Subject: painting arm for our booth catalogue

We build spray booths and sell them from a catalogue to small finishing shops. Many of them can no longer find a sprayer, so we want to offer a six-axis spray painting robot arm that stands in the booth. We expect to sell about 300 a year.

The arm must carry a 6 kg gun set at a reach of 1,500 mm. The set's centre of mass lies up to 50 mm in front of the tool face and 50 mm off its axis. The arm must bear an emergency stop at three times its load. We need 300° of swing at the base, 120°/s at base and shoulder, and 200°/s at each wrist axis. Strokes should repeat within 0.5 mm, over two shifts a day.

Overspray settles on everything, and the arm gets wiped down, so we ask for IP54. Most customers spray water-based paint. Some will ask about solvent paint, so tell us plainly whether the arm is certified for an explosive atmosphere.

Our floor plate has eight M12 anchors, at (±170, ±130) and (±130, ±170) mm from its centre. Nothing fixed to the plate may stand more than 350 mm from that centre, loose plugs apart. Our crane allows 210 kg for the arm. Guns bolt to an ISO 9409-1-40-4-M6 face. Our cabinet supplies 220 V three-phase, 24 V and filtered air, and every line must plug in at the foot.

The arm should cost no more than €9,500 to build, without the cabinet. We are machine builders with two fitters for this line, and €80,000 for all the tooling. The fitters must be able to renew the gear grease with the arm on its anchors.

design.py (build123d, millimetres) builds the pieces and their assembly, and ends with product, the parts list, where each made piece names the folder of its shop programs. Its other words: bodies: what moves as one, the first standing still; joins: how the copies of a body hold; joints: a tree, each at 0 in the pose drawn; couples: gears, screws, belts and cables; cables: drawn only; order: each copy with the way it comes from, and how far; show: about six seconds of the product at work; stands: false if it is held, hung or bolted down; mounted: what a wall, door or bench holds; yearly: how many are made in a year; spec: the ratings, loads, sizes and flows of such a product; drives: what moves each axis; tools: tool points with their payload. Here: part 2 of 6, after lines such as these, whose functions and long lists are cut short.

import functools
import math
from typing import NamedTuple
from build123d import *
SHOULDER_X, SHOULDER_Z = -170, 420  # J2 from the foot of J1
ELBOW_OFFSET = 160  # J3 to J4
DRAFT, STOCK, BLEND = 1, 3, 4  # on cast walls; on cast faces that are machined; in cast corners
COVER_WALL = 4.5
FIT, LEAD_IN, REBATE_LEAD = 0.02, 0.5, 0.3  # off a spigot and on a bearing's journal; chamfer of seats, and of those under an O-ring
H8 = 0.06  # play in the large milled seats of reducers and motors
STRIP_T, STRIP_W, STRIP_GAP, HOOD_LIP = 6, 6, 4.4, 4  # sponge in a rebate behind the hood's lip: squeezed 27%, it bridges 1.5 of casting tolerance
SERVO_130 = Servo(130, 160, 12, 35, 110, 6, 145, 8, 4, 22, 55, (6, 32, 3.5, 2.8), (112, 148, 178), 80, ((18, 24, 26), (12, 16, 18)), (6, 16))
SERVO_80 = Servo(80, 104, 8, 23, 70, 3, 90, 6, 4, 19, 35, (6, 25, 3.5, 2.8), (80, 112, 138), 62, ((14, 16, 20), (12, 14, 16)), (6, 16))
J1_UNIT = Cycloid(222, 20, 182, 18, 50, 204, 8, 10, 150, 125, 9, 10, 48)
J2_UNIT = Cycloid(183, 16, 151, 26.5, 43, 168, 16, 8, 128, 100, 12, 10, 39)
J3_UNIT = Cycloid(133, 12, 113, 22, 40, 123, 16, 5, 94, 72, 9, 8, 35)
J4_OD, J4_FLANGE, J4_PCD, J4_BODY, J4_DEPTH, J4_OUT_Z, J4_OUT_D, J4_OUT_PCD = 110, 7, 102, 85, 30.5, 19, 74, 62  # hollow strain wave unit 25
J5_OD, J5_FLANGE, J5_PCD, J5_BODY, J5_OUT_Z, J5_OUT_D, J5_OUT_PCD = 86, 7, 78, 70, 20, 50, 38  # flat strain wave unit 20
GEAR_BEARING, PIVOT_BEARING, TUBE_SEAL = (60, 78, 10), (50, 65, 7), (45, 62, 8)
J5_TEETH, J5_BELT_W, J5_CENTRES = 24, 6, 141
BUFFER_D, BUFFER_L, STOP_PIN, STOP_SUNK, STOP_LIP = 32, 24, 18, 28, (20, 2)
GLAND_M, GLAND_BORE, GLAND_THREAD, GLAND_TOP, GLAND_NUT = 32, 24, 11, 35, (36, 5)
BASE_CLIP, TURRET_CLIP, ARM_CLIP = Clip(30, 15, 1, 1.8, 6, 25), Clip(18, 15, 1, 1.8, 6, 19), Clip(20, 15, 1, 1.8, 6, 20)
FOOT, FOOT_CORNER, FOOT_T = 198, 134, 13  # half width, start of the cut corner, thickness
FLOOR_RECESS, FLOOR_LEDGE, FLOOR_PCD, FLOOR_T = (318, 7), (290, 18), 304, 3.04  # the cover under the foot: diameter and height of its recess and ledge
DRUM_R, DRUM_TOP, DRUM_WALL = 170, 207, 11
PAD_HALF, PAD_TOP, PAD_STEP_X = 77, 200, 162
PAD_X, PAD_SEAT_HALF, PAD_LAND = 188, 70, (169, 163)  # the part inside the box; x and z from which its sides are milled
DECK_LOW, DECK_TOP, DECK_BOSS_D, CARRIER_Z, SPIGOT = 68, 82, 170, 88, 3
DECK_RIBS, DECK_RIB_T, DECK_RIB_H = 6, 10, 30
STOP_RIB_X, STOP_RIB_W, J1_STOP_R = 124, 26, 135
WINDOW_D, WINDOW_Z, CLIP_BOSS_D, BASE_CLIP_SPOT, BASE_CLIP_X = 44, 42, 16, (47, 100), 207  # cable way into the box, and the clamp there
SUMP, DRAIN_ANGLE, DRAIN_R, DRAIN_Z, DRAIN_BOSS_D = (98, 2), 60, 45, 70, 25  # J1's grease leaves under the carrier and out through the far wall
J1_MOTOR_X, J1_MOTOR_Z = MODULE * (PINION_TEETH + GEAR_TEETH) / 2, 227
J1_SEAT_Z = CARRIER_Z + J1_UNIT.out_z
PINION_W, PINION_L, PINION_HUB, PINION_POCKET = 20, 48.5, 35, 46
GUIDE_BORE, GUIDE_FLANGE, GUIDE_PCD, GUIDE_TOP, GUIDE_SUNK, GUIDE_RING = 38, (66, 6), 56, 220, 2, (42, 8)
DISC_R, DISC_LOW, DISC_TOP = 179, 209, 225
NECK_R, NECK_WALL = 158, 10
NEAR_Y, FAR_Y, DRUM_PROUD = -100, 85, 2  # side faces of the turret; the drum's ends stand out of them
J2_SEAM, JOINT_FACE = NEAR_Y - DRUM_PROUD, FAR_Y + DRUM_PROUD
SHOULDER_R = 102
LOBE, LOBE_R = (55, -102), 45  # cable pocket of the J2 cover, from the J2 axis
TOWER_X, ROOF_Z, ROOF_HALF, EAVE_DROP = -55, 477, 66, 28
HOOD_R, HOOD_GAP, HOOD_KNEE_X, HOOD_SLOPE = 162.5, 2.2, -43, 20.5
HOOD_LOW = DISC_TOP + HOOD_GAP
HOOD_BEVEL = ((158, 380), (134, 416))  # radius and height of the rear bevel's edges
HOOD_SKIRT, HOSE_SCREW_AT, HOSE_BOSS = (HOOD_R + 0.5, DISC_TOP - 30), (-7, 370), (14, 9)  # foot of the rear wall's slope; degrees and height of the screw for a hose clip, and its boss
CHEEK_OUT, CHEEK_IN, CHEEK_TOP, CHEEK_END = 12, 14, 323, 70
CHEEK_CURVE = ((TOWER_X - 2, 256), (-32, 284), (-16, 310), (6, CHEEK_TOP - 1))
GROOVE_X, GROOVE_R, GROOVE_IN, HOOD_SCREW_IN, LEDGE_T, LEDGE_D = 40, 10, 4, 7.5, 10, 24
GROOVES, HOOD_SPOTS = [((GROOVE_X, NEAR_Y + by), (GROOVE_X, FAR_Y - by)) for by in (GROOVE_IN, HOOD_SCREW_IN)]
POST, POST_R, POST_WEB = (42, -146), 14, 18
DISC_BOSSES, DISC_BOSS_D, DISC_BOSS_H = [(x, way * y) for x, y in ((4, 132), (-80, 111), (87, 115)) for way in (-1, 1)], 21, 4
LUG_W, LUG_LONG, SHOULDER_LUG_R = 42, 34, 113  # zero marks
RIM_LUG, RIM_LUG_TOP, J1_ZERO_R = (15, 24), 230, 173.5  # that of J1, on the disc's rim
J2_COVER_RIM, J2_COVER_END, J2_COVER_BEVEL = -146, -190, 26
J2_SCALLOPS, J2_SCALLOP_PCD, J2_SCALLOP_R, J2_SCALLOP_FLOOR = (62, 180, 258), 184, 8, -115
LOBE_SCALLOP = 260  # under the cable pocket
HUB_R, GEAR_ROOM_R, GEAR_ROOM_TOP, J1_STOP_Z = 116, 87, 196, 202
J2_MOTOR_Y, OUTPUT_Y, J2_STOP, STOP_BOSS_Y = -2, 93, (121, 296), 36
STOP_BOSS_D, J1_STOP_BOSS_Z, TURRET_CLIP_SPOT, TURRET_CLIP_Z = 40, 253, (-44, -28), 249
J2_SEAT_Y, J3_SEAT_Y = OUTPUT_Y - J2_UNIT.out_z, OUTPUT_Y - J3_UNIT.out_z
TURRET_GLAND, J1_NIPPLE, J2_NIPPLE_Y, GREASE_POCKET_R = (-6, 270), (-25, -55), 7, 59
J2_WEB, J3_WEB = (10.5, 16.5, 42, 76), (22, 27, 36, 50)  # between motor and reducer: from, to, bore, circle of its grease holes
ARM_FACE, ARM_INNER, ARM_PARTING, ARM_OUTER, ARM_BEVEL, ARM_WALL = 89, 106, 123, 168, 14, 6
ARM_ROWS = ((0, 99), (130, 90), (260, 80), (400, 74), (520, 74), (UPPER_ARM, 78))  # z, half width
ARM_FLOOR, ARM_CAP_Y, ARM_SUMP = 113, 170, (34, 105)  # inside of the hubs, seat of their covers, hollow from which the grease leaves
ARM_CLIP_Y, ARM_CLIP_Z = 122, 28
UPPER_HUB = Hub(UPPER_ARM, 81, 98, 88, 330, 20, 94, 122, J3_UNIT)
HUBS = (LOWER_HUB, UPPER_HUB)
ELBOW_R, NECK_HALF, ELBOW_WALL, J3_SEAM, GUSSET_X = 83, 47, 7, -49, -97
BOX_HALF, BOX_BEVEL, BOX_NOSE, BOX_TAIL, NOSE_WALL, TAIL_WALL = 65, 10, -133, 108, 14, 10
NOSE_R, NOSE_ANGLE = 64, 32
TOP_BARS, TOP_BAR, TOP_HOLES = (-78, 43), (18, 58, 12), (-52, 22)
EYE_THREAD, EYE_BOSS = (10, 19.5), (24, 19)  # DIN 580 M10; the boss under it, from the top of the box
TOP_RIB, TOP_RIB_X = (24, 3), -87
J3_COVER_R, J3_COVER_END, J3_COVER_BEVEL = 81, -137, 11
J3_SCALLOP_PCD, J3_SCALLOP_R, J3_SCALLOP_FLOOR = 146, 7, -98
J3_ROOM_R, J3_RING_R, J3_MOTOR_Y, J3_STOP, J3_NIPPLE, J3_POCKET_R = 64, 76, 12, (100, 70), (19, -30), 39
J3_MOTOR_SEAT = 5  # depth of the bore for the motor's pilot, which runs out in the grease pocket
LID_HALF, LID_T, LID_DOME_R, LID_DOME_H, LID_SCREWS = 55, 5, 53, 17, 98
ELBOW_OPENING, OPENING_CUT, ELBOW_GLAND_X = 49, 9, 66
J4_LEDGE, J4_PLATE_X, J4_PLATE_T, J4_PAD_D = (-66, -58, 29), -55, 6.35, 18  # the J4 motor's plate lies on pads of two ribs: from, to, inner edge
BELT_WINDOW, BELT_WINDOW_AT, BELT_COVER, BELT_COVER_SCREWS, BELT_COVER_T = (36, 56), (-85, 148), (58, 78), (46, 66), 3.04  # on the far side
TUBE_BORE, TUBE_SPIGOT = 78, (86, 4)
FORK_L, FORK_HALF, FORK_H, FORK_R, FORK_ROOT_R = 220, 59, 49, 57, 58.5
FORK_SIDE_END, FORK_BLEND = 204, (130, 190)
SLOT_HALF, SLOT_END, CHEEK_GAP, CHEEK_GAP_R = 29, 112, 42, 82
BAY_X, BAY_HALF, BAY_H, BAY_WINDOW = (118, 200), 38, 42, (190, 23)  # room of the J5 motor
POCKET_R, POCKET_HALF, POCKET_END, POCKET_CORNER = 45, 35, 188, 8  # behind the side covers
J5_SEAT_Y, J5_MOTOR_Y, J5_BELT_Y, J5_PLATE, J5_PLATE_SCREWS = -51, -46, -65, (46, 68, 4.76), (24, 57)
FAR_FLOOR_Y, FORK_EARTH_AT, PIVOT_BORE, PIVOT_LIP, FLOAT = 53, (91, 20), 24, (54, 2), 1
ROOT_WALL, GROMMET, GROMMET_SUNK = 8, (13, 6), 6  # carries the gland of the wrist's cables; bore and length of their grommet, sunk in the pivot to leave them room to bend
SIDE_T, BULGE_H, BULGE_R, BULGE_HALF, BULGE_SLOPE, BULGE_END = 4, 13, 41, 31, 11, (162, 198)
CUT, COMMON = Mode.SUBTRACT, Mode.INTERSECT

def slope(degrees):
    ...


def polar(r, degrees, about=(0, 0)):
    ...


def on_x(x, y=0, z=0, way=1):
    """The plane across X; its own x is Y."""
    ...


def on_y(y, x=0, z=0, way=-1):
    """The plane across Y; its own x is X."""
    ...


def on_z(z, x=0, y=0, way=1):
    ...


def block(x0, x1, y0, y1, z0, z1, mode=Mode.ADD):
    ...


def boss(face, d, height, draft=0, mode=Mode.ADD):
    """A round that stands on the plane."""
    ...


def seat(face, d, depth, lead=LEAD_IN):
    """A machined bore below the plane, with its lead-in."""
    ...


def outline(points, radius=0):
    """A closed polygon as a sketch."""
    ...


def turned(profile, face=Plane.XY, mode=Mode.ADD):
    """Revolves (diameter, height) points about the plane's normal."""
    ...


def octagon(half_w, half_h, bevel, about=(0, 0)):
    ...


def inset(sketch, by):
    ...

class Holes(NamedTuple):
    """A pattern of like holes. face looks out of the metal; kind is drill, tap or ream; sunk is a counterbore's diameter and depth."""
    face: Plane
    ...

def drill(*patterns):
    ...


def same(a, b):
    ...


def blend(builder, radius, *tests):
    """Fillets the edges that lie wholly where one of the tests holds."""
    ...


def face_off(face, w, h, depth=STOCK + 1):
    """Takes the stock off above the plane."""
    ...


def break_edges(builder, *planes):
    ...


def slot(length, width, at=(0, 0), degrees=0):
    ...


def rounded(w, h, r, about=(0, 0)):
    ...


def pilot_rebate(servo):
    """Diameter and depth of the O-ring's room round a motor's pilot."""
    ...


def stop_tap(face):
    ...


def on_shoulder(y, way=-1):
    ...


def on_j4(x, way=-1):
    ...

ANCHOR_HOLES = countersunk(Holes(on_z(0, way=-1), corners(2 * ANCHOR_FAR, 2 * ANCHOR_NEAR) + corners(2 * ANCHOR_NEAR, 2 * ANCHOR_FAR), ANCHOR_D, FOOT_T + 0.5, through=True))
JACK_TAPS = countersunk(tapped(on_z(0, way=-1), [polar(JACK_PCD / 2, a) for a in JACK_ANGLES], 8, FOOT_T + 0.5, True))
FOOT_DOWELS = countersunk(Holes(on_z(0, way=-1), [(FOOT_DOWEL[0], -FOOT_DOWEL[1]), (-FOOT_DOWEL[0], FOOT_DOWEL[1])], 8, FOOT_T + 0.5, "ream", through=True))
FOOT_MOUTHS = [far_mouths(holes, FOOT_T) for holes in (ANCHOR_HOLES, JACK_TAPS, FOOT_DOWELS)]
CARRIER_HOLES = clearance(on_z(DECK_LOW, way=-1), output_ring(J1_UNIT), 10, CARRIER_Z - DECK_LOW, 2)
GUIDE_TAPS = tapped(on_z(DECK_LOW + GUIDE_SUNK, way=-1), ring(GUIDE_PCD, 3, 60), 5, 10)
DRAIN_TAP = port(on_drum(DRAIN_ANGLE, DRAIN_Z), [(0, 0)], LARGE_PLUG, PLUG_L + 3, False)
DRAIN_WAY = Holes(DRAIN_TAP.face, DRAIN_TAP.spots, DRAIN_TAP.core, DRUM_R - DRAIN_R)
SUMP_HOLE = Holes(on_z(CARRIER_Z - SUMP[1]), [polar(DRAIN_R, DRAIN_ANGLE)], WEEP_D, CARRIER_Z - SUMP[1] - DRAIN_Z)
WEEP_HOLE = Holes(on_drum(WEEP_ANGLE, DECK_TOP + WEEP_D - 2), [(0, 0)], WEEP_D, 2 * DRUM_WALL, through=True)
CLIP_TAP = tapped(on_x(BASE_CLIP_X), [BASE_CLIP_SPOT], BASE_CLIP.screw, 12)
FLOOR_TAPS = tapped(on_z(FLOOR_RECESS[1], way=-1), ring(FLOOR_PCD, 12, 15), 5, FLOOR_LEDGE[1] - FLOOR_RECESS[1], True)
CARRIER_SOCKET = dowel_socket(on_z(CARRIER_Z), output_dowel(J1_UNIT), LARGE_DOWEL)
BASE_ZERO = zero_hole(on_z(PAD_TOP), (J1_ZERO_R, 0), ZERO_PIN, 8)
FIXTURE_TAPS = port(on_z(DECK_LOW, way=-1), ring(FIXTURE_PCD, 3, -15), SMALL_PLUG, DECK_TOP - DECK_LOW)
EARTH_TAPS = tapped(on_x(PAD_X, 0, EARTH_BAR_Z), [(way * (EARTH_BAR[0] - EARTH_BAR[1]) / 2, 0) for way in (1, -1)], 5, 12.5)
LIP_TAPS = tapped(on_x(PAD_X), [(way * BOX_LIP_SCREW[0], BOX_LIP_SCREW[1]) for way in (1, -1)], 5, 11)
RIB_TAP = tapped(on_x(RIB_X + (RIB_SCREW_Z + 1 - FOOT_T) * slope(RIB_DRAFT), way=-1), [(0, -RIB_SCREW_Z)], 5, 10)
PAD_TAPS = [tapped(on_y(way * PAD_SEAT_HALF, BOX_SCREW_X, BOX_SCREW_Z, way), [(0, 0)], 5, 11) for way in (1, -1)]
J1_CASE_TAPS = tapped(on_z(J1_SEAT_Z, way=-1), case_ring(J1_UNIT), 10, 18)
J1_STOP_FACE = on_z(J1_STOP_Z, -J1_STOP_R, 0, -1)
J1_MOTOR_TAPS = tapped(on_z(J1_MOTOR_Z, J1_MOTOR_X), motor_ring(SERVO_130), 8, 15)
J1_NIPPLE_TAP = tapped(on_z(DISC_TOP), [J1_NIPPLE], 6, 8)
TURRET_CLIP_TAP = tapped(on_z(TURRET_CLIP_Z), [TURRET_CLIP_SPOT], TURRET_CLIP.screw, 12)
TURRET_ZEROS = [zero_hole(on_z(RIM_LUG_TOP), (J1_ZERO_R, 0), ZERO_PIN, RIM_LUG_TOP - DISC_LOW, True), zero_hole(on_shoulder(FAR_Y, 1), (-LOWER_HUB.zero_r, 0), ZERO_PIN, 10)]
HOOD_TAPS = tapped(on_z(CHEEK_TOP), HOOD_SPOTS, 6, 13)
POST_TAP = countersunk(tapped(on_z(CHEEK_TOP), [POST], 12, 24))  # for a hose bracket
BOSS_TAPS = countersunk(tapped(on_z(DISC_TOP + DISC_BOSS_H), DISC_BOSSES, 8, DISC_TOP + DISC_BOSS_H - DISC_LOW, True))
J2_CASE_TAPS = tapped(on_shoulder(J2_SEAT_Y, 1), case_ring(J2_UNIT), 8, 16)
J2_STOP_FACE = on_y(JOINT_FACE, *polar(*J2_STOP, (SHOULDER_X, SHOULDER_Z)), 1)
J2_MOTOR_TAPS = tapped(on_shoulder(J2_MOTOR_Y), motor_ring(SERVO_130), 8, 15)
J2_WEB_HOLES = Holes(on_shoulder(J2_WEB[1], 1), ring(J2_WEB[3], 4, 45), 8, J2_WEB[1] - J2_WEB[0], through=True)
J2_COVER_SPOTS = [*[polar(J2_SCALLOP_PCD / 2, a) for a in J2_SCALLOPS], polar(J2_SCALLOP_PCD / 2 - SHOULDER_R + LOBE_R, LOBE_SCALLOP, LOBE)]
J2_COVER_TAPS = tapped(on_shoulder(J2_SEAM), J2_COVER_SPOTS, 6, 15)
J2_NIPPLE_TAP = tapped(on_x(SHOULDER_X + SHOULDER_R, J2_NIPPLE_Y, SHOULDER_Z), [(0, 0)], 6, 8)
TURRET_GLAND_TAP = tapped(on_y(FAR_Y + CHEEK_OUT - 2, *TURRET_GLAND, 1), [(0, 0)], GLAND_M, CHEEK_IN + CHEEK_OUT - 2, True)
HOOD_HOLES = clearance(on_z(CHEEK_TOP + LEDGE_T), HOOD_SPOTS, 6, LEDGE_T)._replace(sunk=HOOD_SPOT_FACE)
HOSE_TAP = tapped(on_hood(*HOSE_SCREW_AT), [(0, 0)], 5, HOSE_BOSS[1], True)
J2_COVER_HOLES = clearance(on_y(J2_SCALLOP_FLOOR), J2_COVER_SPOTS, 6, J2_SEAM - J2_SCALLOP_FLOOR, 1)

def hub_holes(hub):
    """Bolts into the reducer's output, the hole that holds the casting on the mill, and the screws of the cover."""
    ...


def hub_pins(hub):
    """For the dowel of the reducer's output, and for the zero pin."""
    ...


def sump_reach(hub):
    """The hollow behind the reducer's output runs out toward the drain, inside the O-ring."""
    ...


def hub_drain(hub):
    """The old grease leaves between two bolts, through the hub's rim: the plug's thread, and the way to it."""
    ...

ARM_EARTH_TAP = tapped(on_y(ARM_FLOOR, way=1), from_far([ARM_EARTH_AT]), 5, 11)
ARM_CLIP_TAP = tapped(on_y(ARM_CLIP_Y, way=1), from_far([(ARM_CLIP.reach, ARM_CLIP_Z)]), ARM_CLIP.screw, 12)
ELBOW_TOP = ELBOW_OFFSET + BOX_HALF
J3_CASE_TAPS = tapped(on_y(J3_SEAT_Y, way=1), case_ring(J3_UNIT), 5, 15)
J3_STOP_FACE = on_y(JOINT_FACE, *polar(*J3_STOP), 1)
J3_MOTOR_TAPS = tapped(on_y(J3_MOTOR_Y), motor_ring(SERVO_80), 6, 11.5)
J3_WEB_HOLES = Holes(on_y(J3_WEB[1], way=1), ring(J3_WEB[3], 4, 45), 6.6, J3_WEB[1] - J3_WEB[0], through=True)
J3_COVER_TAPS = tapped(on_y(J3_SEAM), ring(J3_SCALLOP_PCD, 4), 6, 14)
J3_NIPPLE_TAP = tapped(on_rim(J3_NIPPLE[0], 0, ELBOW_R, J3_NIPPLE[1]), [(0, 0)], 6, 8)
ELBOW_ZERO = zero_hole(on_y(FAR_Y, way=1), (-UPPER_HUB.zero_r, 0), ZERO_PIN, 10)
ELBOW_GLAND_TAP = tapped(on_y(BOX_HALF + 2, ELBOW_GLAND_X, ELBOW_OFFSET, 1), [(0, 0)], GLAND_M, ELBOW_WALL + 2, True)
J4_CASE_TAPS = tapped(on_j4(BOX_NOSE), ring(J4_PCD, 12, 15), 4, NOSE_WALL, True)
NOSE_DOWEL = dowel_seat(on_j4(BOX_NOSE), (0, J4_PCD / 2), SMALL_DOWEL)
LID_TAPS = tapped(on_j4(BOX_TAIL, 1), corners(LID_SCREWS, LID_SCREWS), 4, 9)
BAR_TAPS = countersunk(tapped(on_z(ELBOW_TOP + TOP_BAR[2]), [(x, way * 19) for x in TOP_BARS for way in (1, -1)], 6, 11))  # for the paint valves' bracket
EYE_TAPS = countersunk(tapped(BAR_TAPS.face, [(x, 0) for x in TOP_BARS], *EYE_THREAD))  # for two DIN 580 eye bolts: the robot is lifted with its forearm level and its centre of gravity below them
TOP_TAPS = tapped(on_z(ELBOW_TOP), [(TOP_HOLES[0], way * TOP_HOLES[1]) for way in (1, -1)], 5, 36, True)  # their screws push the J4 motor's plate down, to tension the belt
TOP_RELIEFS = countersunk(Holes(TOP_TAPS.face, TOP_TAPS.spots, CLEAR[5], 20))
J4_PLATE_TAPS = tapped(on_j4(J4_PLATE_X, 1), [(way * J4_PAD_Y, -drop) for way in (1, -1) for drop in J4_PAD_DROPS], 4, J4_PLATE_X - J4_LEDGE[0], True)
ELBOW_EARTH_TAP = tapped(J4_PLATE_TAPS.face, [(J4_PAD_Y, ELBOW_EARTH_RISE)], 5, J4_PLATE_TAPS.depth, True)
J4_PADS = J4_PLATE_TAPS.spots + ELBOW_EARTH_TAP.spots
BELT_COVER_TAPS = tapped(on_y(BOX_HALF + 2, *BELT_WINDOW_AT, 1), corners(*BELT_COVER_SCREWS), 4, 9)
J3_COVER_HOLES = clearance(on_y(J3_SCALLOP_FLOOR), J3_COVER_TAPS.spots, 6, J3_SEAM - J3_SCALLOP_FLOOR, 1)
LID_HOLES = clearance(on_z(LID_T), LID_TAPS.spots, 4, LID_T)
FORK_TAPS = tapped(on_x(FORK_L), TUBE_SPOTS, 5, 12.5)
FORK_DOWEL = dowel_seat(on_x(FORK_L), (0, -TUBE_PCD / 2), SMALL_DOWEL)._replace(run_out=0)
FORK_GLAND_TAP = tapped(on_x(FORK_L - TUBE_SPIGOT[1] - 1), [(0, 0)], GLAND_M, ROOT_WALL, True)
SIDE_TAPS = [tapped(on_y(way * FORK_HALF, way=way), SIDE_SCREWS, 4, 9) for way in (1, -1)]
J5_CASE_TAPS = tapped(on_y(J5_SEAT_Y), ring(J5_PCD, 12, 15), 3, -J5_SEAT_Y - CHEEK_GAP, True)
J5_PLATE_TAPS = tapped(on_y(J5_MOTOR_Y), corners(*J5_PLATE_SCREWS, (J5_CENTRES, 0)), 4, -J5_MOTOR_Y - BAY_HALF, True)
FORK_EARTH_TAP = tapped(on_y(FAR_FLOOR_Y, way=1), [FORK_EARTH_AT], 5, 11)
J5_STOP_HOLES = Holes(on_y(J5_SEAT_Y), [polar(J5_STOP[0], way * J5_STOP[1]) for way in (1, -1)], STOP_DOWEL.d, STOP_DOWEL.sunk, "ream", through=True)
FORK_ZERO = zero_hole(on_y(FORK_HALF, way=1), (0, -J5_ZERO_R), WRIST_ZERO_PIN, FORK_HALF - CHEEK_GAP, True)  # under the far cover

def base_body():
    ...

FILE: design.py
def base_well():
    """The open room round the J1 reducer, with the rib that stops J1."""
    wide, high = 2 * (DRUM_R - DRUM_WALL) - 7, DRUM_TOP + 10 - DECK_TOP
    with BuildPart() as well:
        boss(on_z(DECK_TOP), wide - 2 * high * slope(DRAFT), high, -DRAFT)
        fillet(well.edges().group_by(Axis.Z)[0], 6)
        boss(on_z(DECK_TOP - 1), DECK_BOSS_D, CARRIER_Z + SPIGOT + 1 - DECK_TOP, 10, CUT)
        blend(well, BLEND, lambda p: same(p.Z, DECK_TOP) and math.hypot(p.X, p.Y) < DECK_BOSS_D / 2)
        extrude(on_z(DECK_TOP - 1) * rounded(60, STOP_RIB_W + 4, 6, (STOP_RIB_X + 28, 0)), DRUM_TOP - 7 - DECK_TOP, taper=DRAFT + 0.3, mode=CUT)
    return well.part


@functools.cache
def base_room():
    with BuildPart() as room:
        boss(on_z(-STOCK - 1), 2 * (DRUM_R - DRUM_WALL), DECK_LOW + STOCK + 1, DRAFT + 1)
        fillet(room.edges().group_by(Axis.Z)[-1], 6)
        for k in range(DECK_RIBS):
            rib = outline([(78, DECK_LOW + 1), (90, DECK_LOW - 10), (DRUM_R, DECK_LOW - DECK_RIB_H), (DRUM_R, DECK_LOW + 1)])
            extrude(Plane.XZ.rotated((0, 0, (k + 0.5) * 360 / DECK_RIBS)) * rib, DECK_RIB_T / 2, both=True, mode=CUT)
        low, (inner, high) = FLOOR_RECESS[1] - STOCK, FLOOR_LEDGE
        turned([(2 * DRUM_R, -STOCK - 1), (FLOOR_RECESS[0] - 2 * STOCK, -STOCK - 1), (FLOOR_RECESS[0] - 2 * STOCK, low), (inner, low), (inner, high), (2 * DRUM_R, high)], mode=CUT)
        boss(DRAIN_TAP.face.offset(-DRAIN_WAY.depth - 8), DRAIN_BOSS_D, DRAIN_WAY.depth + 8, mode=CUT)
        boss(on_x(PAD_X + 1, 0, WINDOW_Z, -1), WINDOW_D, PAD_X - DRUM_R + DRUM_WALL + 8)
    return room.part


def make_base():
    with BuildPart() as base:
        add(base_body())
        add(base_room(), mode=CUT)
        face_off(on_z(0, way=-1), 3 * FOOT, 3 * FOOT)
        face_off(on_z(DRUM_TOP), 3 * FOOT, 3 * FOOT)
        seat(on_z(CARRIER_Z + SPIGOT), J1_UNIT.out_d + H8, SPIGOT)
        seat(on_z(CARRIER_Z), *SUMP, 0)
        seat(on_z(DECK_LOW, way=-1), GUIDE_FLANGE[0] + 2, GUIDE_SUNK, 0)
        seat(on_z(DECK_LOW + GUIDE_SUNK, way=-1), TUBE_SEAL[0], CARRIER_Z - DECK_LOW)
        seat(on_z(0, way=-1), *FLOOR_RECESS)
        for way in (1, -1):  # the seat of the connector box
            block(PAD_LAND[0] - 1, PAD_X + 1, way * PAD_SEAT_HALF, way * PAD_HALF, PAD_LAND[1] - 1, DRUM_TOP, CUT)
        block(PAD_STEP_X, PAD_X + 1, -PAD_HALF, PAD_HALF, PAD_TOP, DRUM_TOP + 1, CUT)
        break_edges(base, on_z(0), on_z(DRUM_TOP))
        turned([(0, 0), (DRAIN_WAY.d, 0), (0, -DRAIN_WAY.d / 2 * slope(31))], DRAIN_WAY.face.offset(-DRAIN_WAY.depth), CUT)  # the drill's point
        drill(ANCHOR_HOLES, FIXTURE_TAPS, JACK_TAPS, FOOT_DOWELS, CARRIER_HOLES, GUIDE_TAPS, DRAIN_TAP, DRAIN_WAY, SUMP_HOLE, WEEP_HOLE, CLIP_TAP, EARTH_TAPS, RIB_TAP, *PAD_TAPS)
        drill(*FOOT_MOUTHS, FLOOR_TAPS, LIP_TAPS, CARRIER_SOCKET, BASE_ZERO)
    return base.part


def lobed(r):
    """The J2 cover's outline: the drum's circle with the cable pocket below and behind it."""
    small = LOBE_R - (SHOULDER_R - r)
    way = math.degrees(math.atan2(LOBE[1], LOBE[0]))
    back = way + math.degrees(math.acos((r - small) / math.hypot(*LOBE)))
    with BuildSketch() as sketch:
        with BuildLine():
            ThreePointArc(polar(r, back), polar(r, 135), polar(r, -95))
            Line(polar(r, -95), polar(small, -140, LOBE))
            ThreePointArc(polar(small, -140, LOBE), polar(small, way, LOBE), polar(small, back, LOBE))
            Line(polar(small, back, LOBE), polar(r, back))
        make_face()
    return sketch.sketch


def gable(top, wall, low, lean=0):
    """The section that tower and hood share; its sides spread downward by lean."""
    far_drop = EAVE_DROP * (FAR_Y - ROOF_HALF) / (-NEAR_Y - ROOF_HALF)
    near, far = NEAR_Y + (top - EAVE_DROP - CHEEK_TOP) * lean, FAR_Y - (top - far_drop - CHEEK_TOP) * lean
    spread = (CHEEK_TOP - low) * lean
    return inset(outline([(NEAR_Y - spread, low), (FAR_Y + spread, low), (far, top - far_drop), (ROOF_HALF, top), (-ROOF_HALF, top), (near, top - EAVE_DROP)]), wall)


def cheek(grow=0):
    """Side view of the walls on which the hood is screwed; grown, of the hood's notch."""
    ends, points = [(1, 0.7), (1, 0)], CHEEK_CURVE
    if grow:
        curve = Edge.make_spline([Vector(p) for p in points], [Vector(t).normalized() for t in ends])
        points = [tuple(curve @ t + Vector(0, 0, grow).cross(curve % t))[:2] for t in (k / 24 for k in range(25))]
    start, top, end = points[0], points[-1], CHEEK_END + grow
    with BuildSketch() as sketch:
        with BuildLine():
            Spline(*points, tangents=ends)
            Polyline(top, (end, top[1]), (end, DISC_TOP - 8), (start[0], DISC_TOP - 8), start)
        make_face()
        fillet(sketch.vertices().sort_by(Axis((0, 0, 0), (1, 1, 0)))[-1], BLEND + grow)
    return sketch.sketch


def lug(face, r, length, degrees=180, draft=0):
    """A zero mark or stop lug that stands out to radius r."""
    shape = outline([(r - 25, -LUG_W / 2 - 2), (r, 1 - LUG_W / 2), (r, LUG_W / 2 - 1), (r - 25, LUG_W / 2 + 2)], 3)
    extrude(face * (Rot(0, 0, degrees) * shape), length, taper=draft)


@functools.cache
def turret_body():
    with BuildPart() as turret:
        boss(on_z(DISC_TOP - 10), 2 * NECK_R, SHOULDER_Z - 40 - DISC_TOP)
        block(-DISC_R, TOWER_X, NEAR_Y, FAR_Y, 0, ROOF_Z, COMMON)
        extrude(on_x(TOWER_X) * gable(ROOF_Z, 0, SHOULDER_Z - 60), -70)
        extrude(on_shoulder(JOINT_FACE + STOCK) * lobed(SHOULDER_R), JOINT_FACE - J2_SEAM + 2 * STOCK)
        lug(on_shoulder(FAR_Y), SHOULDER_LUG_R, LUG_LONG)
        turned([(0, DISC_LOW), (2 * DISC_R - 1, DISC_LOW), (2 * DISC_R, DISC_TOP - 3), (2 * DISC_R - 5, DISC_TOP), (0, DISC_TOP)])
        boss(on_z(DISC_LOW, way=-1), 2 * HUB_R + 3, DISC_LOW - J1_SEAT_Z + STOCK, DRAFT)
        blend(turret, BLEND + 1, lambda p: same(math.hypot(p.X, p.Y), HUB_R + 1.5) and same(p.Z, DISC_LOW))
        blend(turret, BLEND + 2, lambda p: same(math.hypot(p.X - SHOULDER_X, p.Z - SHOULDER_Z), SHOULDER_R) and p.Z > ROOF_Z - EAVE_DROP - 0.1 and p.X > SHOULDER_X + 80 and NEAR_Y - 0.1 < p.Y < FAR_Y + 0.1)
        boss(on_z(DISC_LOW, -J1_STOP_R, 0, -1), BUFFER_D + 2, DISC_LOW - J1_STOP_Z + 2, 5)
        for y in (NEAR_Y + CHEEK_IN, FAR_Y + CHEEK_OUT):
            extrude(on_y(y) * cheek(), CHEEK_IN + CHEEK_OUT)
        for spot in GROOVES:  # seats of the hood
            boss(on_z(CHEEK_TOP - 2, *spot), LEDGE_D, 2 + STOCK, 5)
        boss(on_z(DISC_TOP, *POST), 2 * POST_R, CHEEK_TOP + STOCK - DISC_TOP, DRAFT)
        block(POST[0] - POST_WEB / 2, POST[0] + POST_WEB / 2, POST[1], NEAR_Y - 5, DISC_TOP - 1, CHEEK_TOP - 1)
        blend(turret, BLEND, lambda p: same(p.Z, DISC_TOP) and math.hypot(p.X, p.Y) < DISC_R - 5 and (p.X < TOWER_X - 1 or not NEAR_Y - CHEEK_OUT + 0.1 < p.Y < FAR_Y + CHEEK_OUT - 0.1))
        for spot in DISC_BOSSES:
            boss(on_z(DISC_TOP, *spot), DISC_BOSS_D, DISC_BOSS_H, 8)
        boss(on_z(DISC_TOP, *TURRET_CLIP_SPOT), CLIP_BOSS_D + 2, TURRET_CLIP_Z - DISC_TOP, 2)
        extrude(on_z(DISC_TOP - 3, J1_ZERO_R) * rounded(*RIM_LUG, 3), RIM_LUG_TOP + 3 - DISC_TOP, taper=3)
        half = SERVO_130.frame / 2
        extrude(on_z(DISC_TOP) * octagon(half, half, 18, (J1_MOTOR_X, 0)), J1_MOTOR_Z + STOCK - DISC_TOP, taper=3)
        for spot in J1_MOTOR_TAPS.spots[::3]:  # metal under the rear screws of the motor
            boss(on_z(DISC_LOW, J1_MOTOR_X + spot[0], spot[1], -1), 20, 7, 10)
    return turret.part


@functools.cache
def gear_room():
    with BuildPart() as room:
        turned([(0, J1_SEAT_Z - STOCK - 1), (2 * GEAR_ROOM_R + 2, J1_SEAT_Z - STOCK - 1), (2 * GEAR_ROOM_R, GEAR_ROOM_TOP - 6), (2 * GEAR_ROOM_R - 12, GEAR_ROOM_TOP), (0, GEAR_ROOM_TOP)])
    return room.part


def drive_room(servo, motor_y, web, unit, seat_y):
    """The cored bore from a motor to its reducer, as diameters and heights along the axis."""
    small, middle, large, floor = servo.pilot - 2 * STOCK, unit.pilot - 2 * STOCK, unit.od + 3 - 2 * STOCK, seat_y - unit.rear - 1.5
    return [(0, motor_y - 10), (small, motor_y - 10), (small, web[0]), (web[2], web[0]), (web[2], web[1]), (small, web[1]), (small, floor), (middle, floor),
            (middle, seat_y + STOCK), (large, seat_y + STOCK), (large, JOINT_FACE + STOCK + 1), (0, JOINT_FACE + STOCK + 1)]


@functools.cache
def shoulder_room():
    floor, unit = J2_MOTOR_Y + 3, J2_UNIT
    with BuildPart() as room:
        boss(on_z(DISC_TOP + 4), 2 * (NECK_R - NECK_WALL), 150)
        block(-DISC_R, TOWER_X + 1, NEAR_Y + NECK_WALL, FAR_Y - NECK_WALL, 0, ROOF_Z, COMMON)
        extrude(on_x(TOWER_X + 1) * gable(ROOF_Z, NECK_WALL, SHOULDER_Z - 70), -60)
        boss(on_shoulder(floor, 1), 2 * SHOULDER_R, 2 * FAR_Y, mode=CUT)
        boss(on_y(STOP_BOSS_Y, *polar(*J2_STOP, (SHOULDER_X, SHOULDER_Z)), 1), STOP_BOSS_D + 2, FAR_Y - STOP_BOSS_Y, mode=CUT)
        boss(on_z(DISC_TOP, -J1_STOP_R), STOP_BOSS_D, J1_STOP_BOSS_Z - DISC_TOP, 5, CUT)
        extrude(on_shoulder(floor) * lobed(SHOULDER_R - NECK_WALL), floor - J2_SEAM + STOCK + 1)
        for x, z in J2_COVER_SPOTS:
            boss(on_y(J2_SEAM + 26, SHOULDER_X + x, SHOULDER_Z + z), 15, 32, mode=CUT)
        boss(on_shoulder(floor + 1), SERVO_130.corner + 4, 4 + STOCK, 10, CUT)
        turned(drive_room(SERVO_130, J2_MOTOR_Y, J2_WEB, unit, J2_SEAT_Y), on_shoulder(0, 1))
        extrude(on_shoulder(J2_WEB[0]) * slot(24, 10, (GREASE_POCKET_R - 12, 0)), 2 * (J2_WEB[0] - J2_NIPPLE_Y))
    return room.part


def motor_seat(face, servo, d, depth):
    """The bore for a motor's pilot, with the O-ring's rebate at its mouth."""
    wide, deep = pilot_rebate(servo)
    seat(face, wide, deep, 0)
    seat(face.offset(-deep), d, depth - deep, REBATE_LEAD)


def stop_seat(face):
    seat(face, STOP_PIN, STOP_SUNK, 0)
    drill(stop_tap(face))


def make_turret():
    unit, (_, bearing_d, bearing_w), (shaft_d, seal_d, seal_w) = J2_UNIT, GEAR_BEARING, TUBE_SEAL
    with BuildPart() as turret:
        add(turret_body())
        add([gear_room(), shoulder_room()], mode=CUT)
        # J1: reducer, bearing of the centre gear, seal, motor
        face_off(on_z(J1_SEAT_Z, way=-1), 2 * DISC_R, 2 * DISC_R)
        seat(on_z(J1_SEAT_Z, way=-1), J1_UNIT.pilot + H8, J1_UNIT.rear + 2)
        seat(on_z(GEAR_ROOM_TOP, way=-1), bearing_d, bearing_w + FLOAT)
        seat(on_z(GEAR_ROOM_TOP + bearing_w + FLOAT, way=-1), seal_d, seal_w + 1)
        seat(on_z(GEAR_ROOM_TOP, way=-1), shaft_d + 1, GUIDE_TOP + 1 - GEAR_ROOM_TOP, 0)
        seat(on_z(GUIDE_TOP, way=-1), GUIDE_BORE + 2, J1_MOTOR_Z + STOCK + 1 - GUIDE_TOP, 0)
        boss(J1_STOP_FACE, BUFFER_D + 2, 4, mode=CUT)
        stop_seat(J1_STOP_FACE)
        face_off(on_z(J1_MOTOR_Z, J1_MOTOR_X), SERVO_130.frame + 2, SERVO_130.frame + 2)
        motor_seat(on_z(J1_MOTOR_Z, J1_MOTOR_X), SERVO_130, SERVO_130.pilot + H8, SERVO_130.pilot_h + 1)
        seat(on_z(J1_MOTOR_Z, J1_MOTOR_X), PINION_POCKET, J1_MOTOR_Z - J1_SEAT_Z - J1_UNIT.rear - 1, 0)
        for spot in (*GROOVES, POST):
            boss(on_z(CHEEK_TOP, *spot), 30, STOCK + 1, mode=CUT)
        # J2: reducer on the far side, motor and cover on the near side
        extrude(on_shoulder(JOINT_FACE + STOCK + 1) * lobed(SHOULDER_R + 1), STOCK + 1, mode=CUT)
        extrude(on_shoulder(J2_SEAM) * lobed(SHOULDER_R + 1), STOCK + 1, mode=CUT)
        break_edges(turret, on_shoulder(JOINT_FACE), on_shoulder(J2_SEAM), on_z(CHEEK_TOP, *POST))
        seat(on_shoulder(JOINT_FACE, 1), unit.od + 3, JOINT_FACE - J2_SEAT_Y)
        seat(on_shoulder(J2_SEAT_Y, 1), unit.pilot + H8, unit.rear + 0.5)
        boss(on_shoulder(J2_MOTOR_Y), SERVO_130.corner + 5, STOCK + 1, mode=CUT)
        motor_seat(on_shoulder(J2_MOTOR_Y), SERVO_130, SERVO_130.pilot + H8, SERVO_130.pilot_h + 0.2)
        stop_seat(J2_STOP_FACE)
        boss(TURRET_GLAND_TAP.face, 44, 3, mode=CUT)
        drill(J1_CASE_TAPS, J1_MOTOR_TAPS, J1_NIPPLE_TAP, HOOD_TAPS, POST_TAP, BOSS_TAPS, J2_CASE_TAPS, J2_MOTOR_TAPS, J2_WEB_HOLES, J2_COVER_TAPS, J2_NIPPLE_TAP, TURRET_GLAND_TAP)
        drill(*GREASE_WAYS[:2], TURRET_CLIP_TAP, *TURRET_ZEROS)
    return turret.part


GREASE_WAYS = [Holes(taps.face, taps.spots, taps.core, length, through=True) for taps, length in
               ((J1_NIPPLE_TAP, DISC_TOP - GEAR_ROOM_TOP), (J2_NIPPLE_TAP, SHOULDER_R - GREASE_POCKET_R + 1), (J3_NIPPLE_TAP, ELBOW_R - J3_POCKET_R + 1))]


@functools.cache
def hood_shape(wall=0):
    """With a wall: the room under it, open in front and below."""
    front, (skirt_r, low) = TOWER_X + HOOD_GAP - wall - STRIP_T * bool(wall), HOOD_SKIRT
    (eave_r, eave_z), (roof_r, roof_z) = HOOD_BEVEL
    rise, end = (roof_z - eave_z) / (eave_r - roof_r), HOOD_R + 5
    with BuildPart() as hood:
        rows = [(front, ROOF_Z), (HOOD_KNEE_X - wall / 5, ROOF_Z), (end, ROOF_Z - (end - HOOD_KNEE_X) * slope(HOOD_SLOPE) - wall / 10)]
        loft([on_x(x) * gable(top, wall, low, slope(DRAFT)) for x, top in rows], ruled=True)
        rear = [(skirt_r - wall, low), (eave_r - wall, eave_z - wall * 0.3), (eave_r - wall - 70, eave_z - wall * 0.3 + 70 * rise), (2 * HOOD_R, ROOF_Z + 20), (2 * HOOD_R, low)]
        revolve(Plane.YZ * outline([(-r, z) for r, z in rear]), Axis.Z, 180, mode=CUT)
        block(-DISC_R, DISC_R, -DISC_R, DISC_R, 0, HOOD_LOW - STOCK - wall, CUT)
    return hood.part


@functools.cache
def hood_body(wall=0):
    """With the grooves of its screws."""
    with BuildPart() as hood:
        add(hood_shape(wall))
        for (x, y), way in zip(GROOVES, (-1, 1)):
            start = CHEEK_TOP if wall else CHEEK_TOP + LEDGE_T
            extrude(on_z(start) * slot(2 * (GROOVE_R + wall) + 30, 2 * (GROOVE_R + wall), (x, y + way * 15), 90), ROOF_Z - CHEEK_TOP, taper=-DRAFT - 0.1, mode=CUT)
    return hood.part


def hood_seat(grow):
    """The turret's tower face, cheeks and disc, on which the hood closes, grown by so much."""
    with BuildPart() as turret:
        extrude(on_y(0) * cheek(grow), DISC_R, both=True)
        for x, z in ((TOWER_X + grow, ROOF_Z + 1), (0, CHEEK_CURVE[0][1] + grow), (DISC_R, DISC_TOP + grow)):
            block(-DISC_R, x, -DISC_R, DISC_R, DISC_LOW, z)
    return turret.part


@functools.cache
def hood_room():
    with BuildPart() as flange:  # backs the sponge
        add(hood_seat(STRIP_GAP + COVER_WALL))
        add(hood_shape(HOOD_LIP + STRIP_W), mode=CUT)
        extrude(on_z(DISC_TOP, J1_MOTOR_X) * octagon(SERVO_130.frame / 2 + 1.5, SERVO_130.frame / 2 + 1.5, 18), SERVO_130.frame / 4, mode=CUT)  # clears the motor's corners
    with BuildPart() as edge:
        add(hood_seat(STRIP_GAP))
        add(hood_shape(HOOD_LIP), mode=COMMON)
        extrude(on_y(NEAR_Y - 6) * cheek(HOOD_GAP), NEAR_Y - FAR_Y - 12)  # where the hood straddles the turret's cheeks
        block(-DISC_R, 0, -DISC_R, DISC_R, DISC_LOW, CHEEK_CURVE[0][1] + 12)  # blunts its front tips
    with BuildPart() as room:
        add(hood_body(COVER_WALL))
        add(flange.part, mode=CUT)
        add(edge.part)
        for spot in GROOVES:
            boss(on_z(CHEEK_TOP, *spot), LEDGE_D, LEDGE_T, mode=CUT)
        boss(HOSE_TAP.face.offset(-HOSE_BOSS[1]), *HOSE_BOSS, mode=CUT)
    return room.part


def make_hood():
    with BuildPart() as hood:
        add(hood_body())
        add(hood_room(), mode=CUT)
        face_off(on_z(HOOD_LOW, way=-1), 3 * DISC_R, 3 * DISC_R)
        drill(HOOD_HOLES, HOSE_TAP)
    return hood.part


@functools.cache
def hood_strips():
    """The sponge in the hood's rebate, at its free thickness; its two lengths butt on the seats of the screws."""
    with BuildPart() as edge:
        add(hood_seat(STRIP_GAP))
        add(hood_seat(STRIP_GAP - STRIP_T), mode=CUT)
        add(hood_shape(HOOD_LIP), mode=COMMON)
        add(hood_shape(HOOD_LIP + STRIP_W), mode=CUT)
        for spot in GROOVES:
            boss(on_z(CHEEK_TOP - LEDGE_T, *spot), LEDGE_D, 2 * LEDGE_T, mode=CUT)
        for x, z, d in ((TOWER_X, CHEEK_CURVE[0][1], STRIP_T), (CHEEK_END, DISC_TOP, HOOD_LIP)):  # it bends round the two inside corners
            boss(on_y(DISC_R, x + STRIP_GAP - STRIP_T, z + STRIP_GAP - STRIP_T), d, 2 * DISC_R, mode=CUT)
    return edge.solids().sort_by(Axis.X)


def make_hood_front_strip():
    return hood_strips()[0]


def make_hood_rear_strip():
    return hood_strips()[-1]


def scallops(spots, angles, r, floor, end):
    """Grooves along Y in which the screws of a motor cover lie."""
    for spot, degrees in zip(spots, angles):
        extrude(on_y(floor) * slot(40 + 2 * r, 2 * r, polar(20, degrees, spot), degrees), floor - end, taper=-DRAFT, mode=CUT)


@functools.cache
def j2_cover_body(wall=0):
    """About the J2 axis. With a wall: the room inside."""
    r = SHOULDER_R - wall
    with BuildPart() as cover:
        rows = [(J2_SEAM + STOCK + wall, r), (J2_COVER_RIM + wall / 4, r - 1.2), (J2_COVER_END + wall, r - 1.2 - J2_COVER_BEVEL + wall / 2)]
        loft([on_y(y) * lobed(size) for y, size in rows], ruled=True)
        scallops(J2_COVER_SPOTS, (*J2_SCALLOPS, LOBE_SCALLOP), J2_SCALLOP_R + wall, J2_SEAM + 10 if wall else J2_SCALLOP_FLOOR, J2_COVER_END - 1)
    return cover.part


def make_j2_cover():
    with BuildPart() as cover:
        add(j2_cover_body())
        add(j2_cover_body(COVER_WALL), mode=CUT)
        face_off(on_y(J2_SEAM, way=1), 4 * SHOULDER_R, 4 * SHOULDER_R)
        drill(J2_COVER_HOLES)
    return cover.part


def arm_section(half, wall=0):
    """Across the upper arm: eight sides, widest at the parting."""
    flat = half - (ARM_OUTER - ARM_BEVEL - ARM_PARTING) * slope(2)
    side = [(half - ARM_PARTING + ARM_INNER - 2, ARM_INNER), (half, ARM_PARTING), (flat, ARM_OUTER - ARM_BEVEL), (flat - ARM_BEVEL, ARM_OUTER)]
    return inset(outline(side + [(-u, v) for u, v in side[::-1]]), wall)


@functools.cache
def arm_body():
    low, high = ARM_FACE - STOCK, ARM_CAP_Y + STOCK
    with BuildPart() as arm:
        loft([on_z(z) * arm_section(half) for z, half in ARM_ROWS])
        for hub in HUBS:
            d = 2 * hub.r
            turned([(0, ARM_SUMP[1]), (ARM_SUMP[0] - 4, ARM_SUMP[1]), (ARM_SUMP[0], low), (d - 2, low), (d, ARM_PARTING), (d - 2, ARM_OUTER - ARM_BEVEL + 1), (d - 2 * ARM_BEVEL - 12, high), (0, high)], on_y(0, 0, hub.z, 1))
            extrude(on_y(ARM_SUMP[1], 0, hub.z) * slot(sump_reach(hub), 10, polar(sump_reach(hub) / 2, hub.drain), hub.drain), ARM_SUMP[1] - low, taper=-3, mode=CUT)
            blend(arm, BLEND, lambda p: same(p.Y, ARM_INNER) and hub.r - 2 < math.hypot(p.X, p.Z - hub.z) < hub.r)
            for degrees in (180, hub.stop_lug):
                lug(on_y(ARM_PARTING, 0, hub.z), hub.lug_r, ARM_PARTING - ARM_FACE - 1, degrees, 2 * DRAFT)
    return arm.part

@functools.cache
def arm_room():
    ceiling = ARM_OUTER - ARM_WALL
    with BuildPart() as room:
        loft([on_z(z) * arm_section(half, ARM_WALL) for z, half in ARM_ROWS])
        for hub in HUBS:
            d, face = 2 * (hub.r - ARM_WALL - 1), Plane((0, 0, hub.z), (0, 0, 1), (0, 1, 0))
            boss(face.offset(ARM_INNER), d - 14, ARM_FLOOR - ARM_INNER, mode=CUT)
            turned([(0, ARM_FLOOR), (d - 12, ARM_FLOOR), (d, ARM_FLOOR + 6), (d, ceiling - 11), (d - 22, ceiling + 0.5), (hub.opening, ceiling + 0.5), (hub.opening, ARM_CAP_Y + STOCK + 1), (0, ARM_CAP_Y + STOCK + 1)], face)
        boss(on_y(ARM_FLOOR, ARM_CLIP.reach, ARM_CLIP_Z, 1), CLIP_BOSS_D - 2.5, ARM_CLIP_Y - ARM_FLOOR, 2, CUT)
    return room.part


def make_upper_arm():
    with BuildPart() as arm:
        add(arm_body())
        add(arm_room(), mode=CUT)
        for hub in HUBS:
            face_off(on_y(ARM_FACE, 0, hub.z), 3 * hub.r, 3 * hub.r)
            face_off(on_y(ARM_CAP_Y, 0, hub.z, 1), 3 * hub.r, 3 * hub.r)
            seat(on_y(ARM_FACE, 0, hub.z), hub.unit.out_d + H8, OUTPUT_Y - ARM_FACE)
            drill(*hub_holes(hub), *hub_pins(hub), *hub_drain(hub))
        drill(ARM_EARTH_TAP, ARM_CLIP_TAP)
    return arm.part


def elbow_neck(wall=0):
    top, side = ELBOW_OFFSET - BOX_HALF + 20, ELBOW_R - 2
    return inset(outline([(-side, 0), (GUSSET_X, ELBOW_OFFSET - BOX_HALF), (GUSSET_X, top), (side, top), (side, 0)]), wall)


def elbow_box(wall=0):
    half, nose = BOX_HALF - wall, NOSE_R - 1.2 * wall
    front, back = (BOX_NOSE + NOSE_WALL, BOX_TAIL - TAIL_WALL) if wall else (BOX_NOSE - STOCK, BOX_TAIL + STOCK)
    with BuildPart() as box:
        rows = [(front, 0), (back - 12, 0), (back, 8)]
        loft([on_j4(x, 1) * octagon(half - less, half - less, BOX_BEVEL - wall / 2 - less / 2) for x, less in rows], ruled=True)
        cone = [(2 * (nose + (x - BOX_NOSE) * slope(NOSE_ANGLE)), x) for x in (front, BOX_NOSE + 60)]
        turned([(0, front), *cone, (cone[1][0], back), (0, back)], on_j4(0, 1), COMMON)
    return box.part


@functools.cache
def elbow_body():
    with BuildPart() as elbow:
        add(elbow_box())
        boss(on_y(JOINT_FACE + STOCK), 2 * ELBOW_R, JOINT_FACE - J3_SEAM + 2 * STOCK)
        extrude(on_y(0) * elbow_neck(), NECK_HALF, both=True)
        blend(elbow, BLEND, lambda p: same(abs(p.Y), NECK_HALF) and same(math.hypot(p.X, p.Z), ELBOW_R))
        blend(elbow, BLEND, lambda p: same(p.Z, ELBOW_OFFSET - BOX_HALF) and abs(p.Y) < NECK_HALF + 0.1 and GUSSET_X - 0.1 < p.X < ELBOW_R)
        lug(on_y(FAR_Y), UPPER_HUB.lug_r - 3, LUG_LONG)
        with BuildSketch(on_y(JOINT_FACE + STOCK)) as stop_boss:  # blended into the drum
            Circle(ELBOW_R)
            with Locations(polar(*J3_STOP)):
                Circle(BUFFER_D / 2 + 2)
            fillet(stop_boss.vertices().sort_by_distance(polar(ELBOW_R, J3_STOP[1]))[:2], BLEND - 1)
        extrude(amount=JOINT_FACE + STOCK - NECK_HALF + 1)
        boss(on_y(BOX_HALF - 1, ELBOW_GLAND_X, ELBOW_OFFSET, 1), 48, 3 + STOCK, 10)
        extrude(on_y(BOX_HALF - ELBOW_WALL - 3, *BELT_WINDOW_AT, 1) * rounded(*BELT_COVER, 6), ELBOW_WALL + 5 + STOCK)
        for x in TOP_BARS:
            extrude(on_z(ELBOW_TOP - 1, x) * rounded(*TOP_BAR[:2], 5), TOP_BAR[2] + 1 + STOCK, taper=4)
            blend(elbow, 2, lambda p: same(p.Z, ELBOW_TOP) and abs(p.X - x) < TOP_BAR[0])
        block(BOX_NOSE + 1, TOP_RIB_X + 3, -TOP_RIB[0] / 2, TOP_RIB[0] / 2, ELBOW_TOP - 6, ELBOW_TOP + TOP_RIB[1])
    return elbow.part


@functools.cache
def elbow_room():
    floor, unit, half = J3_MOTOR_Y + 2, J3_UNIT, NECK_HALF - ELBOW_WALL
    with BuildPart() as room:
        extrude(on_y(0) * elbow_neck(ELBOW_WALL), half, both=True)
        boss(on_y(NECK_HALF), 2 * J3_RING_R, 2 * NECK_HALF, mode=CUT)
        block(-2 * ELBOW_R, 2 * ELBOW_R, -NECK_HALF, NECK_HALF, 0, 45, CUT)
        boss(on_y(J3_SEAM + 18, 0, J3_SCALLOP_PCD / 2), 12, 20, mode=CUT)
        add(elbow_box(ELBOW_WALL))
        for y, z in LID_TAPS.spots:
            boss(on_x(BOX_TAIL - 15, y, ELBOW_OFFSET + z), 12, 15, mode=CUT)
        boss(on_y(floor), 2 * J3_ROOM_R, floor - J3_SEAM + STOCK + 1)
        block(22, 72, -half, floor - 6, 14, 90)  # way of the J3 cables
        boss(on_y(STOP_BOSS_Y, *polar(*J3_STOP), 1), STOP_BOSS_D - 6, BOX_HALF, mode=CUT)
        for x in TOP_BARS:
            boss(on_z(ELBOW_TOP, x, way=-1), *EYE_BOSS, 10, CUT)
        for way in (1, -1):
            block(*J4_LEDGE[:2], way * J4_LEDGE[2], way * BOX_HALF, ELBOW_OFFSET - BOX_HALF + ELBOW_WALL, ELBOW_TOP, CUT)
        for place in BELT_COVER_TAPS.places(-15):
            boss(Plane(place), 10, 15, mode=CUT)
        for place in TOP_TAPS.places(-TOP_TAPS.depth):
            boss(Plane(place), 11, TOP_TAPS.depth, mode=CUT)
        for y, z in J4_PADS:
            boss(on_x(J4_LEDGE[1], y, ELBOW_OFFSET + z), J4_PAD_D - 0.2, J4_PLATE_X + STOCK - J4_LEDGE[1], 3, CUT)
        extrude(BELT_COVER_TAPS.face.offset(STOCK + 1) * rounded(*BELT_WINDOW, 5), -ELBOW_WALL - 2 * STOCK - 1)
        boss(on_y(floor + 1), SERVO_80.corner + 4, 3 + STOCK, 10, CUT)
        turned(drive_room(SERVO_80, J3_MOTOR_Y, J3_WEB, unit, J3_SEAT_Y), on_y(0, way=1))
        extrude(on_y(J3_WEB[0]) * (Rot(0, 0, J3_NIPPLE[1]) * slot(20, 10, (J3_POCKET_R - 10, 0))), 2 * (J3_WEB[0] - J3_NIPPLE[0]))
        boss(on_j4(BOX_NOSE + NOSE_WALL + 1), J4_BODY - 2 * STOCK, NOSE_WALL + STOCK + 2)
        extrude(on_j4(BOX_TAIL - 16, 1) * octagon(ELBOW_OPENING, ELBOW_OPENING, OPENING_CUT), 17 + STOCK)
    return room.part


def make_elbow():
    unit = J3_UNIT
    with BuildPart() as elbow:
        add(elbow_body())
        add(elbow_room(), mode=CUT)
        face_off(on_y(JOINT_FACE, way=1), 3 * ELBOW_R, 3 * ELBOW_R)
        seat(on_y(JOINT_FACE, way=1), unit.od + 3, JOINT_FACE - J3_SEAT_Y)
        seat(on_y(J3_SEAT_Y, way=1), unit.pilot + H8, unit.rear + 0.5)
        boss(ELBOW_GLAND_TAP.face, 50, STOCK + 1, mode=CUT)
        boss(on_y(J3_SEAM), 2 * ELBOW_R + 2, STOCK + 1, mode=CUT)
        boss(on_y(J3_MOTOR_Y), SERVO_80.corner + 6, STOCK + 1, mode=CUT)
        motor_seat(on_y(J3_MOTOR_Y), SERVO_80, SERVO_80.pilot, J3_MOTOR_SEAT)
        stop_seat(J3_STOP_FACE)
        face_off(on_j4(BOX_NOSE), 3 * BOX_HALF, 3 * BOX_HALF)
        seat(on_j4(BOX_NOSE), J4_BODY, NOSE_WALL + 1)
        face_off(on_j4(BOX_TAIL, 1), 3 * BOX_HALF, 3 * BOX_HALF)
        face_off(BAR_TAPS.face, 4 * BOX_HALF, 2 * BOX_HALF)
        face_off(BELT_COVER_TAPS.face, BELT_COVER[0] + 2, BELT_COVER[1] + 2)
        break_edges(elbow, on_y(JOINT_FACE), on_y(J3_SEAM), BELT_COVER_TAPS.face, ELBOW_GLAND_TAP.face, *map(Plane, EYE_TAPS.places()))
        for y, z in J4_PADS:
            boss(on_x(J4_PLATE_X, y, ELBOW_OFFSET + z), J4_PAD_D + 1, STOCK + 1, mode=CUT)
        drill(J3_CASE_TAPS, J3_MOTOR_TAPS, J3_WEB_HOLES, J3_COVER_TAPS, J3_NIPPLE_TAP, ELBOW_GLAND_TAP, J4_CASE_TAPS, LID_TAPS, BAR_TAPS, TOP_TAPS, GREASE_WAYS[2])
        drill(TOP_RELIEFS, EYE_TAPS, J4_PLATE_TAPS, ELBOW_EARTH_TAP, BELT_COVER_TAPS, NOSE_DOWEL, ELBOW_ZERO)
    return elbow.part


@functools.cache
def j3_cover_body(wall=0):
    """With a wall: the room inside."""
    d, rim, end = 2 * (J3_COVER_R - wall), -J3_SEAM - STOCK - wall, -J3_COVER_END - wall
    with BuildPart() as cover:
        turned([(0, rim), (d + 1, rim), (d - 3, end - J3_COVER_BEVEL + wall / 2), (d - 3 - 2 * J3_COVER_BEVEL + wall, end), (0, end)], on_y(0))
        scallops(J3_COVER_TAPS.spots, range(0, 360, 90), J3_SCALLOP_R + wall, J3_SEAM + 10 if wall else J3_SCALLOP_FLOOR, J3_COVER_END - 1)
    return cover.part


def make_j3_cover():
    with BuildPart() as cover:
        add(j3_cover_body())
        add(j3_cover_body(COVER_WALL), mode=CUT)
        face_off(on_y(J3_SEAM, way=1), 3 * J3_COVER_R, 3 * J3_COVER_R)
        drill(J3_COVER_HOLES)
    return cover.part


@functools.cache
def lid_body(wall=0):
    """z outward from the elbow's rear face. With a wall: the room inside."""
    r, top, low = LID_DOME_R - wall, LID_T + LID_DOME_H - wall, -STOCK - wall
    with BuildPart() as lid:
        with BuildSketch(Plane.XZ) as dome:
            Polygon((0, low), (r + 1, low), (r - 5, top), (0, top), align=None)
            fillet(dome.vertices().group_by(Axis.Y)[-1].sort_by(Axis.X)[-1], 15 - wall)
        revolve(axis=Axis.Z)
        if not wall:
            extrude(on_z(low) * rounded(2 * LID_HALF + 1, 2 * LID_HALF + 1, 7), LID_T + STOCK, taper=3)
    return lid.part


def make_elbow_lid():
    with BuildPart() as lid:
        add(lid_body())
        add(lid_body(COVER_WALL), mode=CUT)
        face_off(on_z(0, way=-1), 3 * LID_HALF, 3 * LID_HALF)
        drill(LID_HOLES)
    return lid.part


def keyhole(r, half, end, corner=4, waist=25):
    """A circle with a straight tail: the side view of the fork, its pockets, its covers and their raised middles."""
    centre = (math.sqrt((r + waist) ** 2 - (half + waist) ** 2), half + waist)
    way = math.degrees(math.atan2(centre[1], centre[0]))
    upper = [polar(r, way), polar(waist, (way + 450) / 2, centre), (centre[0], half), (end - corner, half), polar(corner, 45, (end - corner, half - corner)), (end, half - corner)]
    lower = [(x, -z) for x, z in upper]
    with BuildSketch() as sketch:
        with BuildLine():
            ThreePointArc(upper[0], (-r, 0), lower[0])
            ThreePointArc(*lower[:3])
            Line(*lower[2:4])
            ThreePointArc(*lower[3:])
            Line(lower[5], upper[5])
            ThreePointArc(*upper[:2:-1])
            Line(upper[3], upper[2])
            ThreePointArc(*upper[2::-1])
        make_face()
    return sketch.sketch


@functools.cache
def fork_body():
    side, root = FORK_HALF + STOCK, 2 * FORK_ROOT_R
    with BuildPart() as fork:
        rows = [(y, (FORK_HALF - abs(y)) * slope(DRAFT + 0.2)) for y in (-side, 0, side)]
        loft([on_y(y) * keyhole(FORK_R + grow, FORK_H + grow, FORK_L + grow) for y, grow in rows], ruled=True)
        turned([(0, -2 * FORK_R), (root + 50, -2 * FORK_R), (root + 50, FORK_SIDE_END - 3), (root - 4, FORK_L - 4), (0, FORK_L - 4)], on_x(0), COMMON)
        turned([(0, FORK_BLEND[0]), (2 * FORK_H - 2, FORK_BLEND[0]), (root, FORK_BLEND[1]), (root, FORK_L + STOCK), (0, FORK_L + STOCK)], on_x(0))
    return fork.part


@functools.cache
def fork_gap():
    """The room in which the wrist swings."""
    with BuildPart() as gap:
        boss(on_y(CHEEK_GAP), 2 * CHEEK_GAP_R, 2 * CHEEK_GAP)
        extrude(rounded(SLOT_END, 2 * SLOT_HALF, 5, (SLOT_END / 2, 0)), FORK_R + 10, both=True)
    return gap.part


@functools.cache
def fork_room():
    with BuildPart() as room:
        extrude(on_x(BAY_X[0]) * rounded(2 * BAY_HALF, 2 * BAY_H, 8), BAY_X[1] - BAY_X[0])
        extrude(on_y(0) * rounded(BAY_WINDOW[0] - 4 - BAY_X[0], 2 * BAY_WINDOW[1], 4, ((BAY_WINDOW[0] - 4 + BAY_X[0]) / 2, 0)), FORK_HALF + STOCK + 1, both=True)
        boss(on_x(BAY_X[1] - 1), 2 * BAY_HALF - 4, FORK_GLAND_TAP.face.origin.X - ROOT_WALL + 1 - BAY_X[1])
        boss(on_x(BAY_X[1]), GLAND_BORE, FORK_L + STOCK + 1 - BAY_X[1])
    return room.part


def side_pocket():
    return keyhole(POCKET_R, POCKET_HALF, POCKET_END, POCKET_CORNER)


def motor_pocket():
    return rounded(J5_PLATE[0] + 12, 2 * POCKET_HALF, POCKET_CORNER, (J5_CENTRES, 0))


def make_fork():
    _, bearing_d, bearing_w = PIVOT_BEARING
    with BuildPart() as fork:
        add(fork_body())
        add([fork_gap(), fork_room()], mode=CUT)
        for way in (1, -1):
            face_off(on_y(way * FORK_HALF, way=way), 3 * FORK_L, 3 * FORK_R)
        extrude(on_y(J5_SEAT_Y) * side_pocket(), FORK_HALF, mode=CUT)
        extrude(on_y(J5_MOTOR_Y) * motor_pocket(), FORK_HALF, mode=CUT)
        extrude(on_y(FAR_FLOOR_Y, way=1) * side_pocket(), FORK_HALF, mode=CUT)
        seat(on_y(J5_SEAT_Y), J5_BODY, 15)
        seat(on_y(FAR_FLOOR_Y, way=1), bearing_d, bearing_w + FLOAT)
        seat(on_y(FAR_FLOOR_Y, way=1), bearing_d - 4, 15, 0)
        face_off(on_x(FORK_L), 3 * FORK_R, 3 * FORK_R)
        seat(on_x(FORK_L), TUBE_SPIGOT[0], TUBE_SPIGOT[1] + 1)
        drill(FORK_TAPS, *SIDE_TAPS, J5_CASE_TAPS, J5_PLATE_TAPS, FORK_EARTH_TAP, FORK_GLAND_TAP, FORK_DOWEL, J5_STOP_HOLES, FORK_ZERO)
    return fork.part


def bulge(rows):
    """Sections of a side cover's raised middle, from rows of height, inset and run-out toward the rear."""
    return [on_z(z) * keyhole(BULGE_R - less, BULGE_HALF - less, BULGE_END[0] + out * (BULGE_END[1] - BULGE_END[0]), 12 - less / 2, 14 + less) for z, less, out in rows]


@functools.cache
def side_cover_body():
    """z outward from the fork."""
    with BuildPart() as cover:
        extrude(on_z(-STOCK) * keyhole(FORK_R + 0.2, FORK_H + 0.2, FORK_SIDE_END), SIDE_T + STOCK, taper=4)
        loft(bulge([(SIDE_T + up * BULGE_H, less * BULGE_SLOPE, out) for up, less, out in ((-0.04, -0.1, 1), (0.25, 0.33, 0.72), (0.75, 0.64, 0.27), (1, 1, 0))]))
    return cover.part
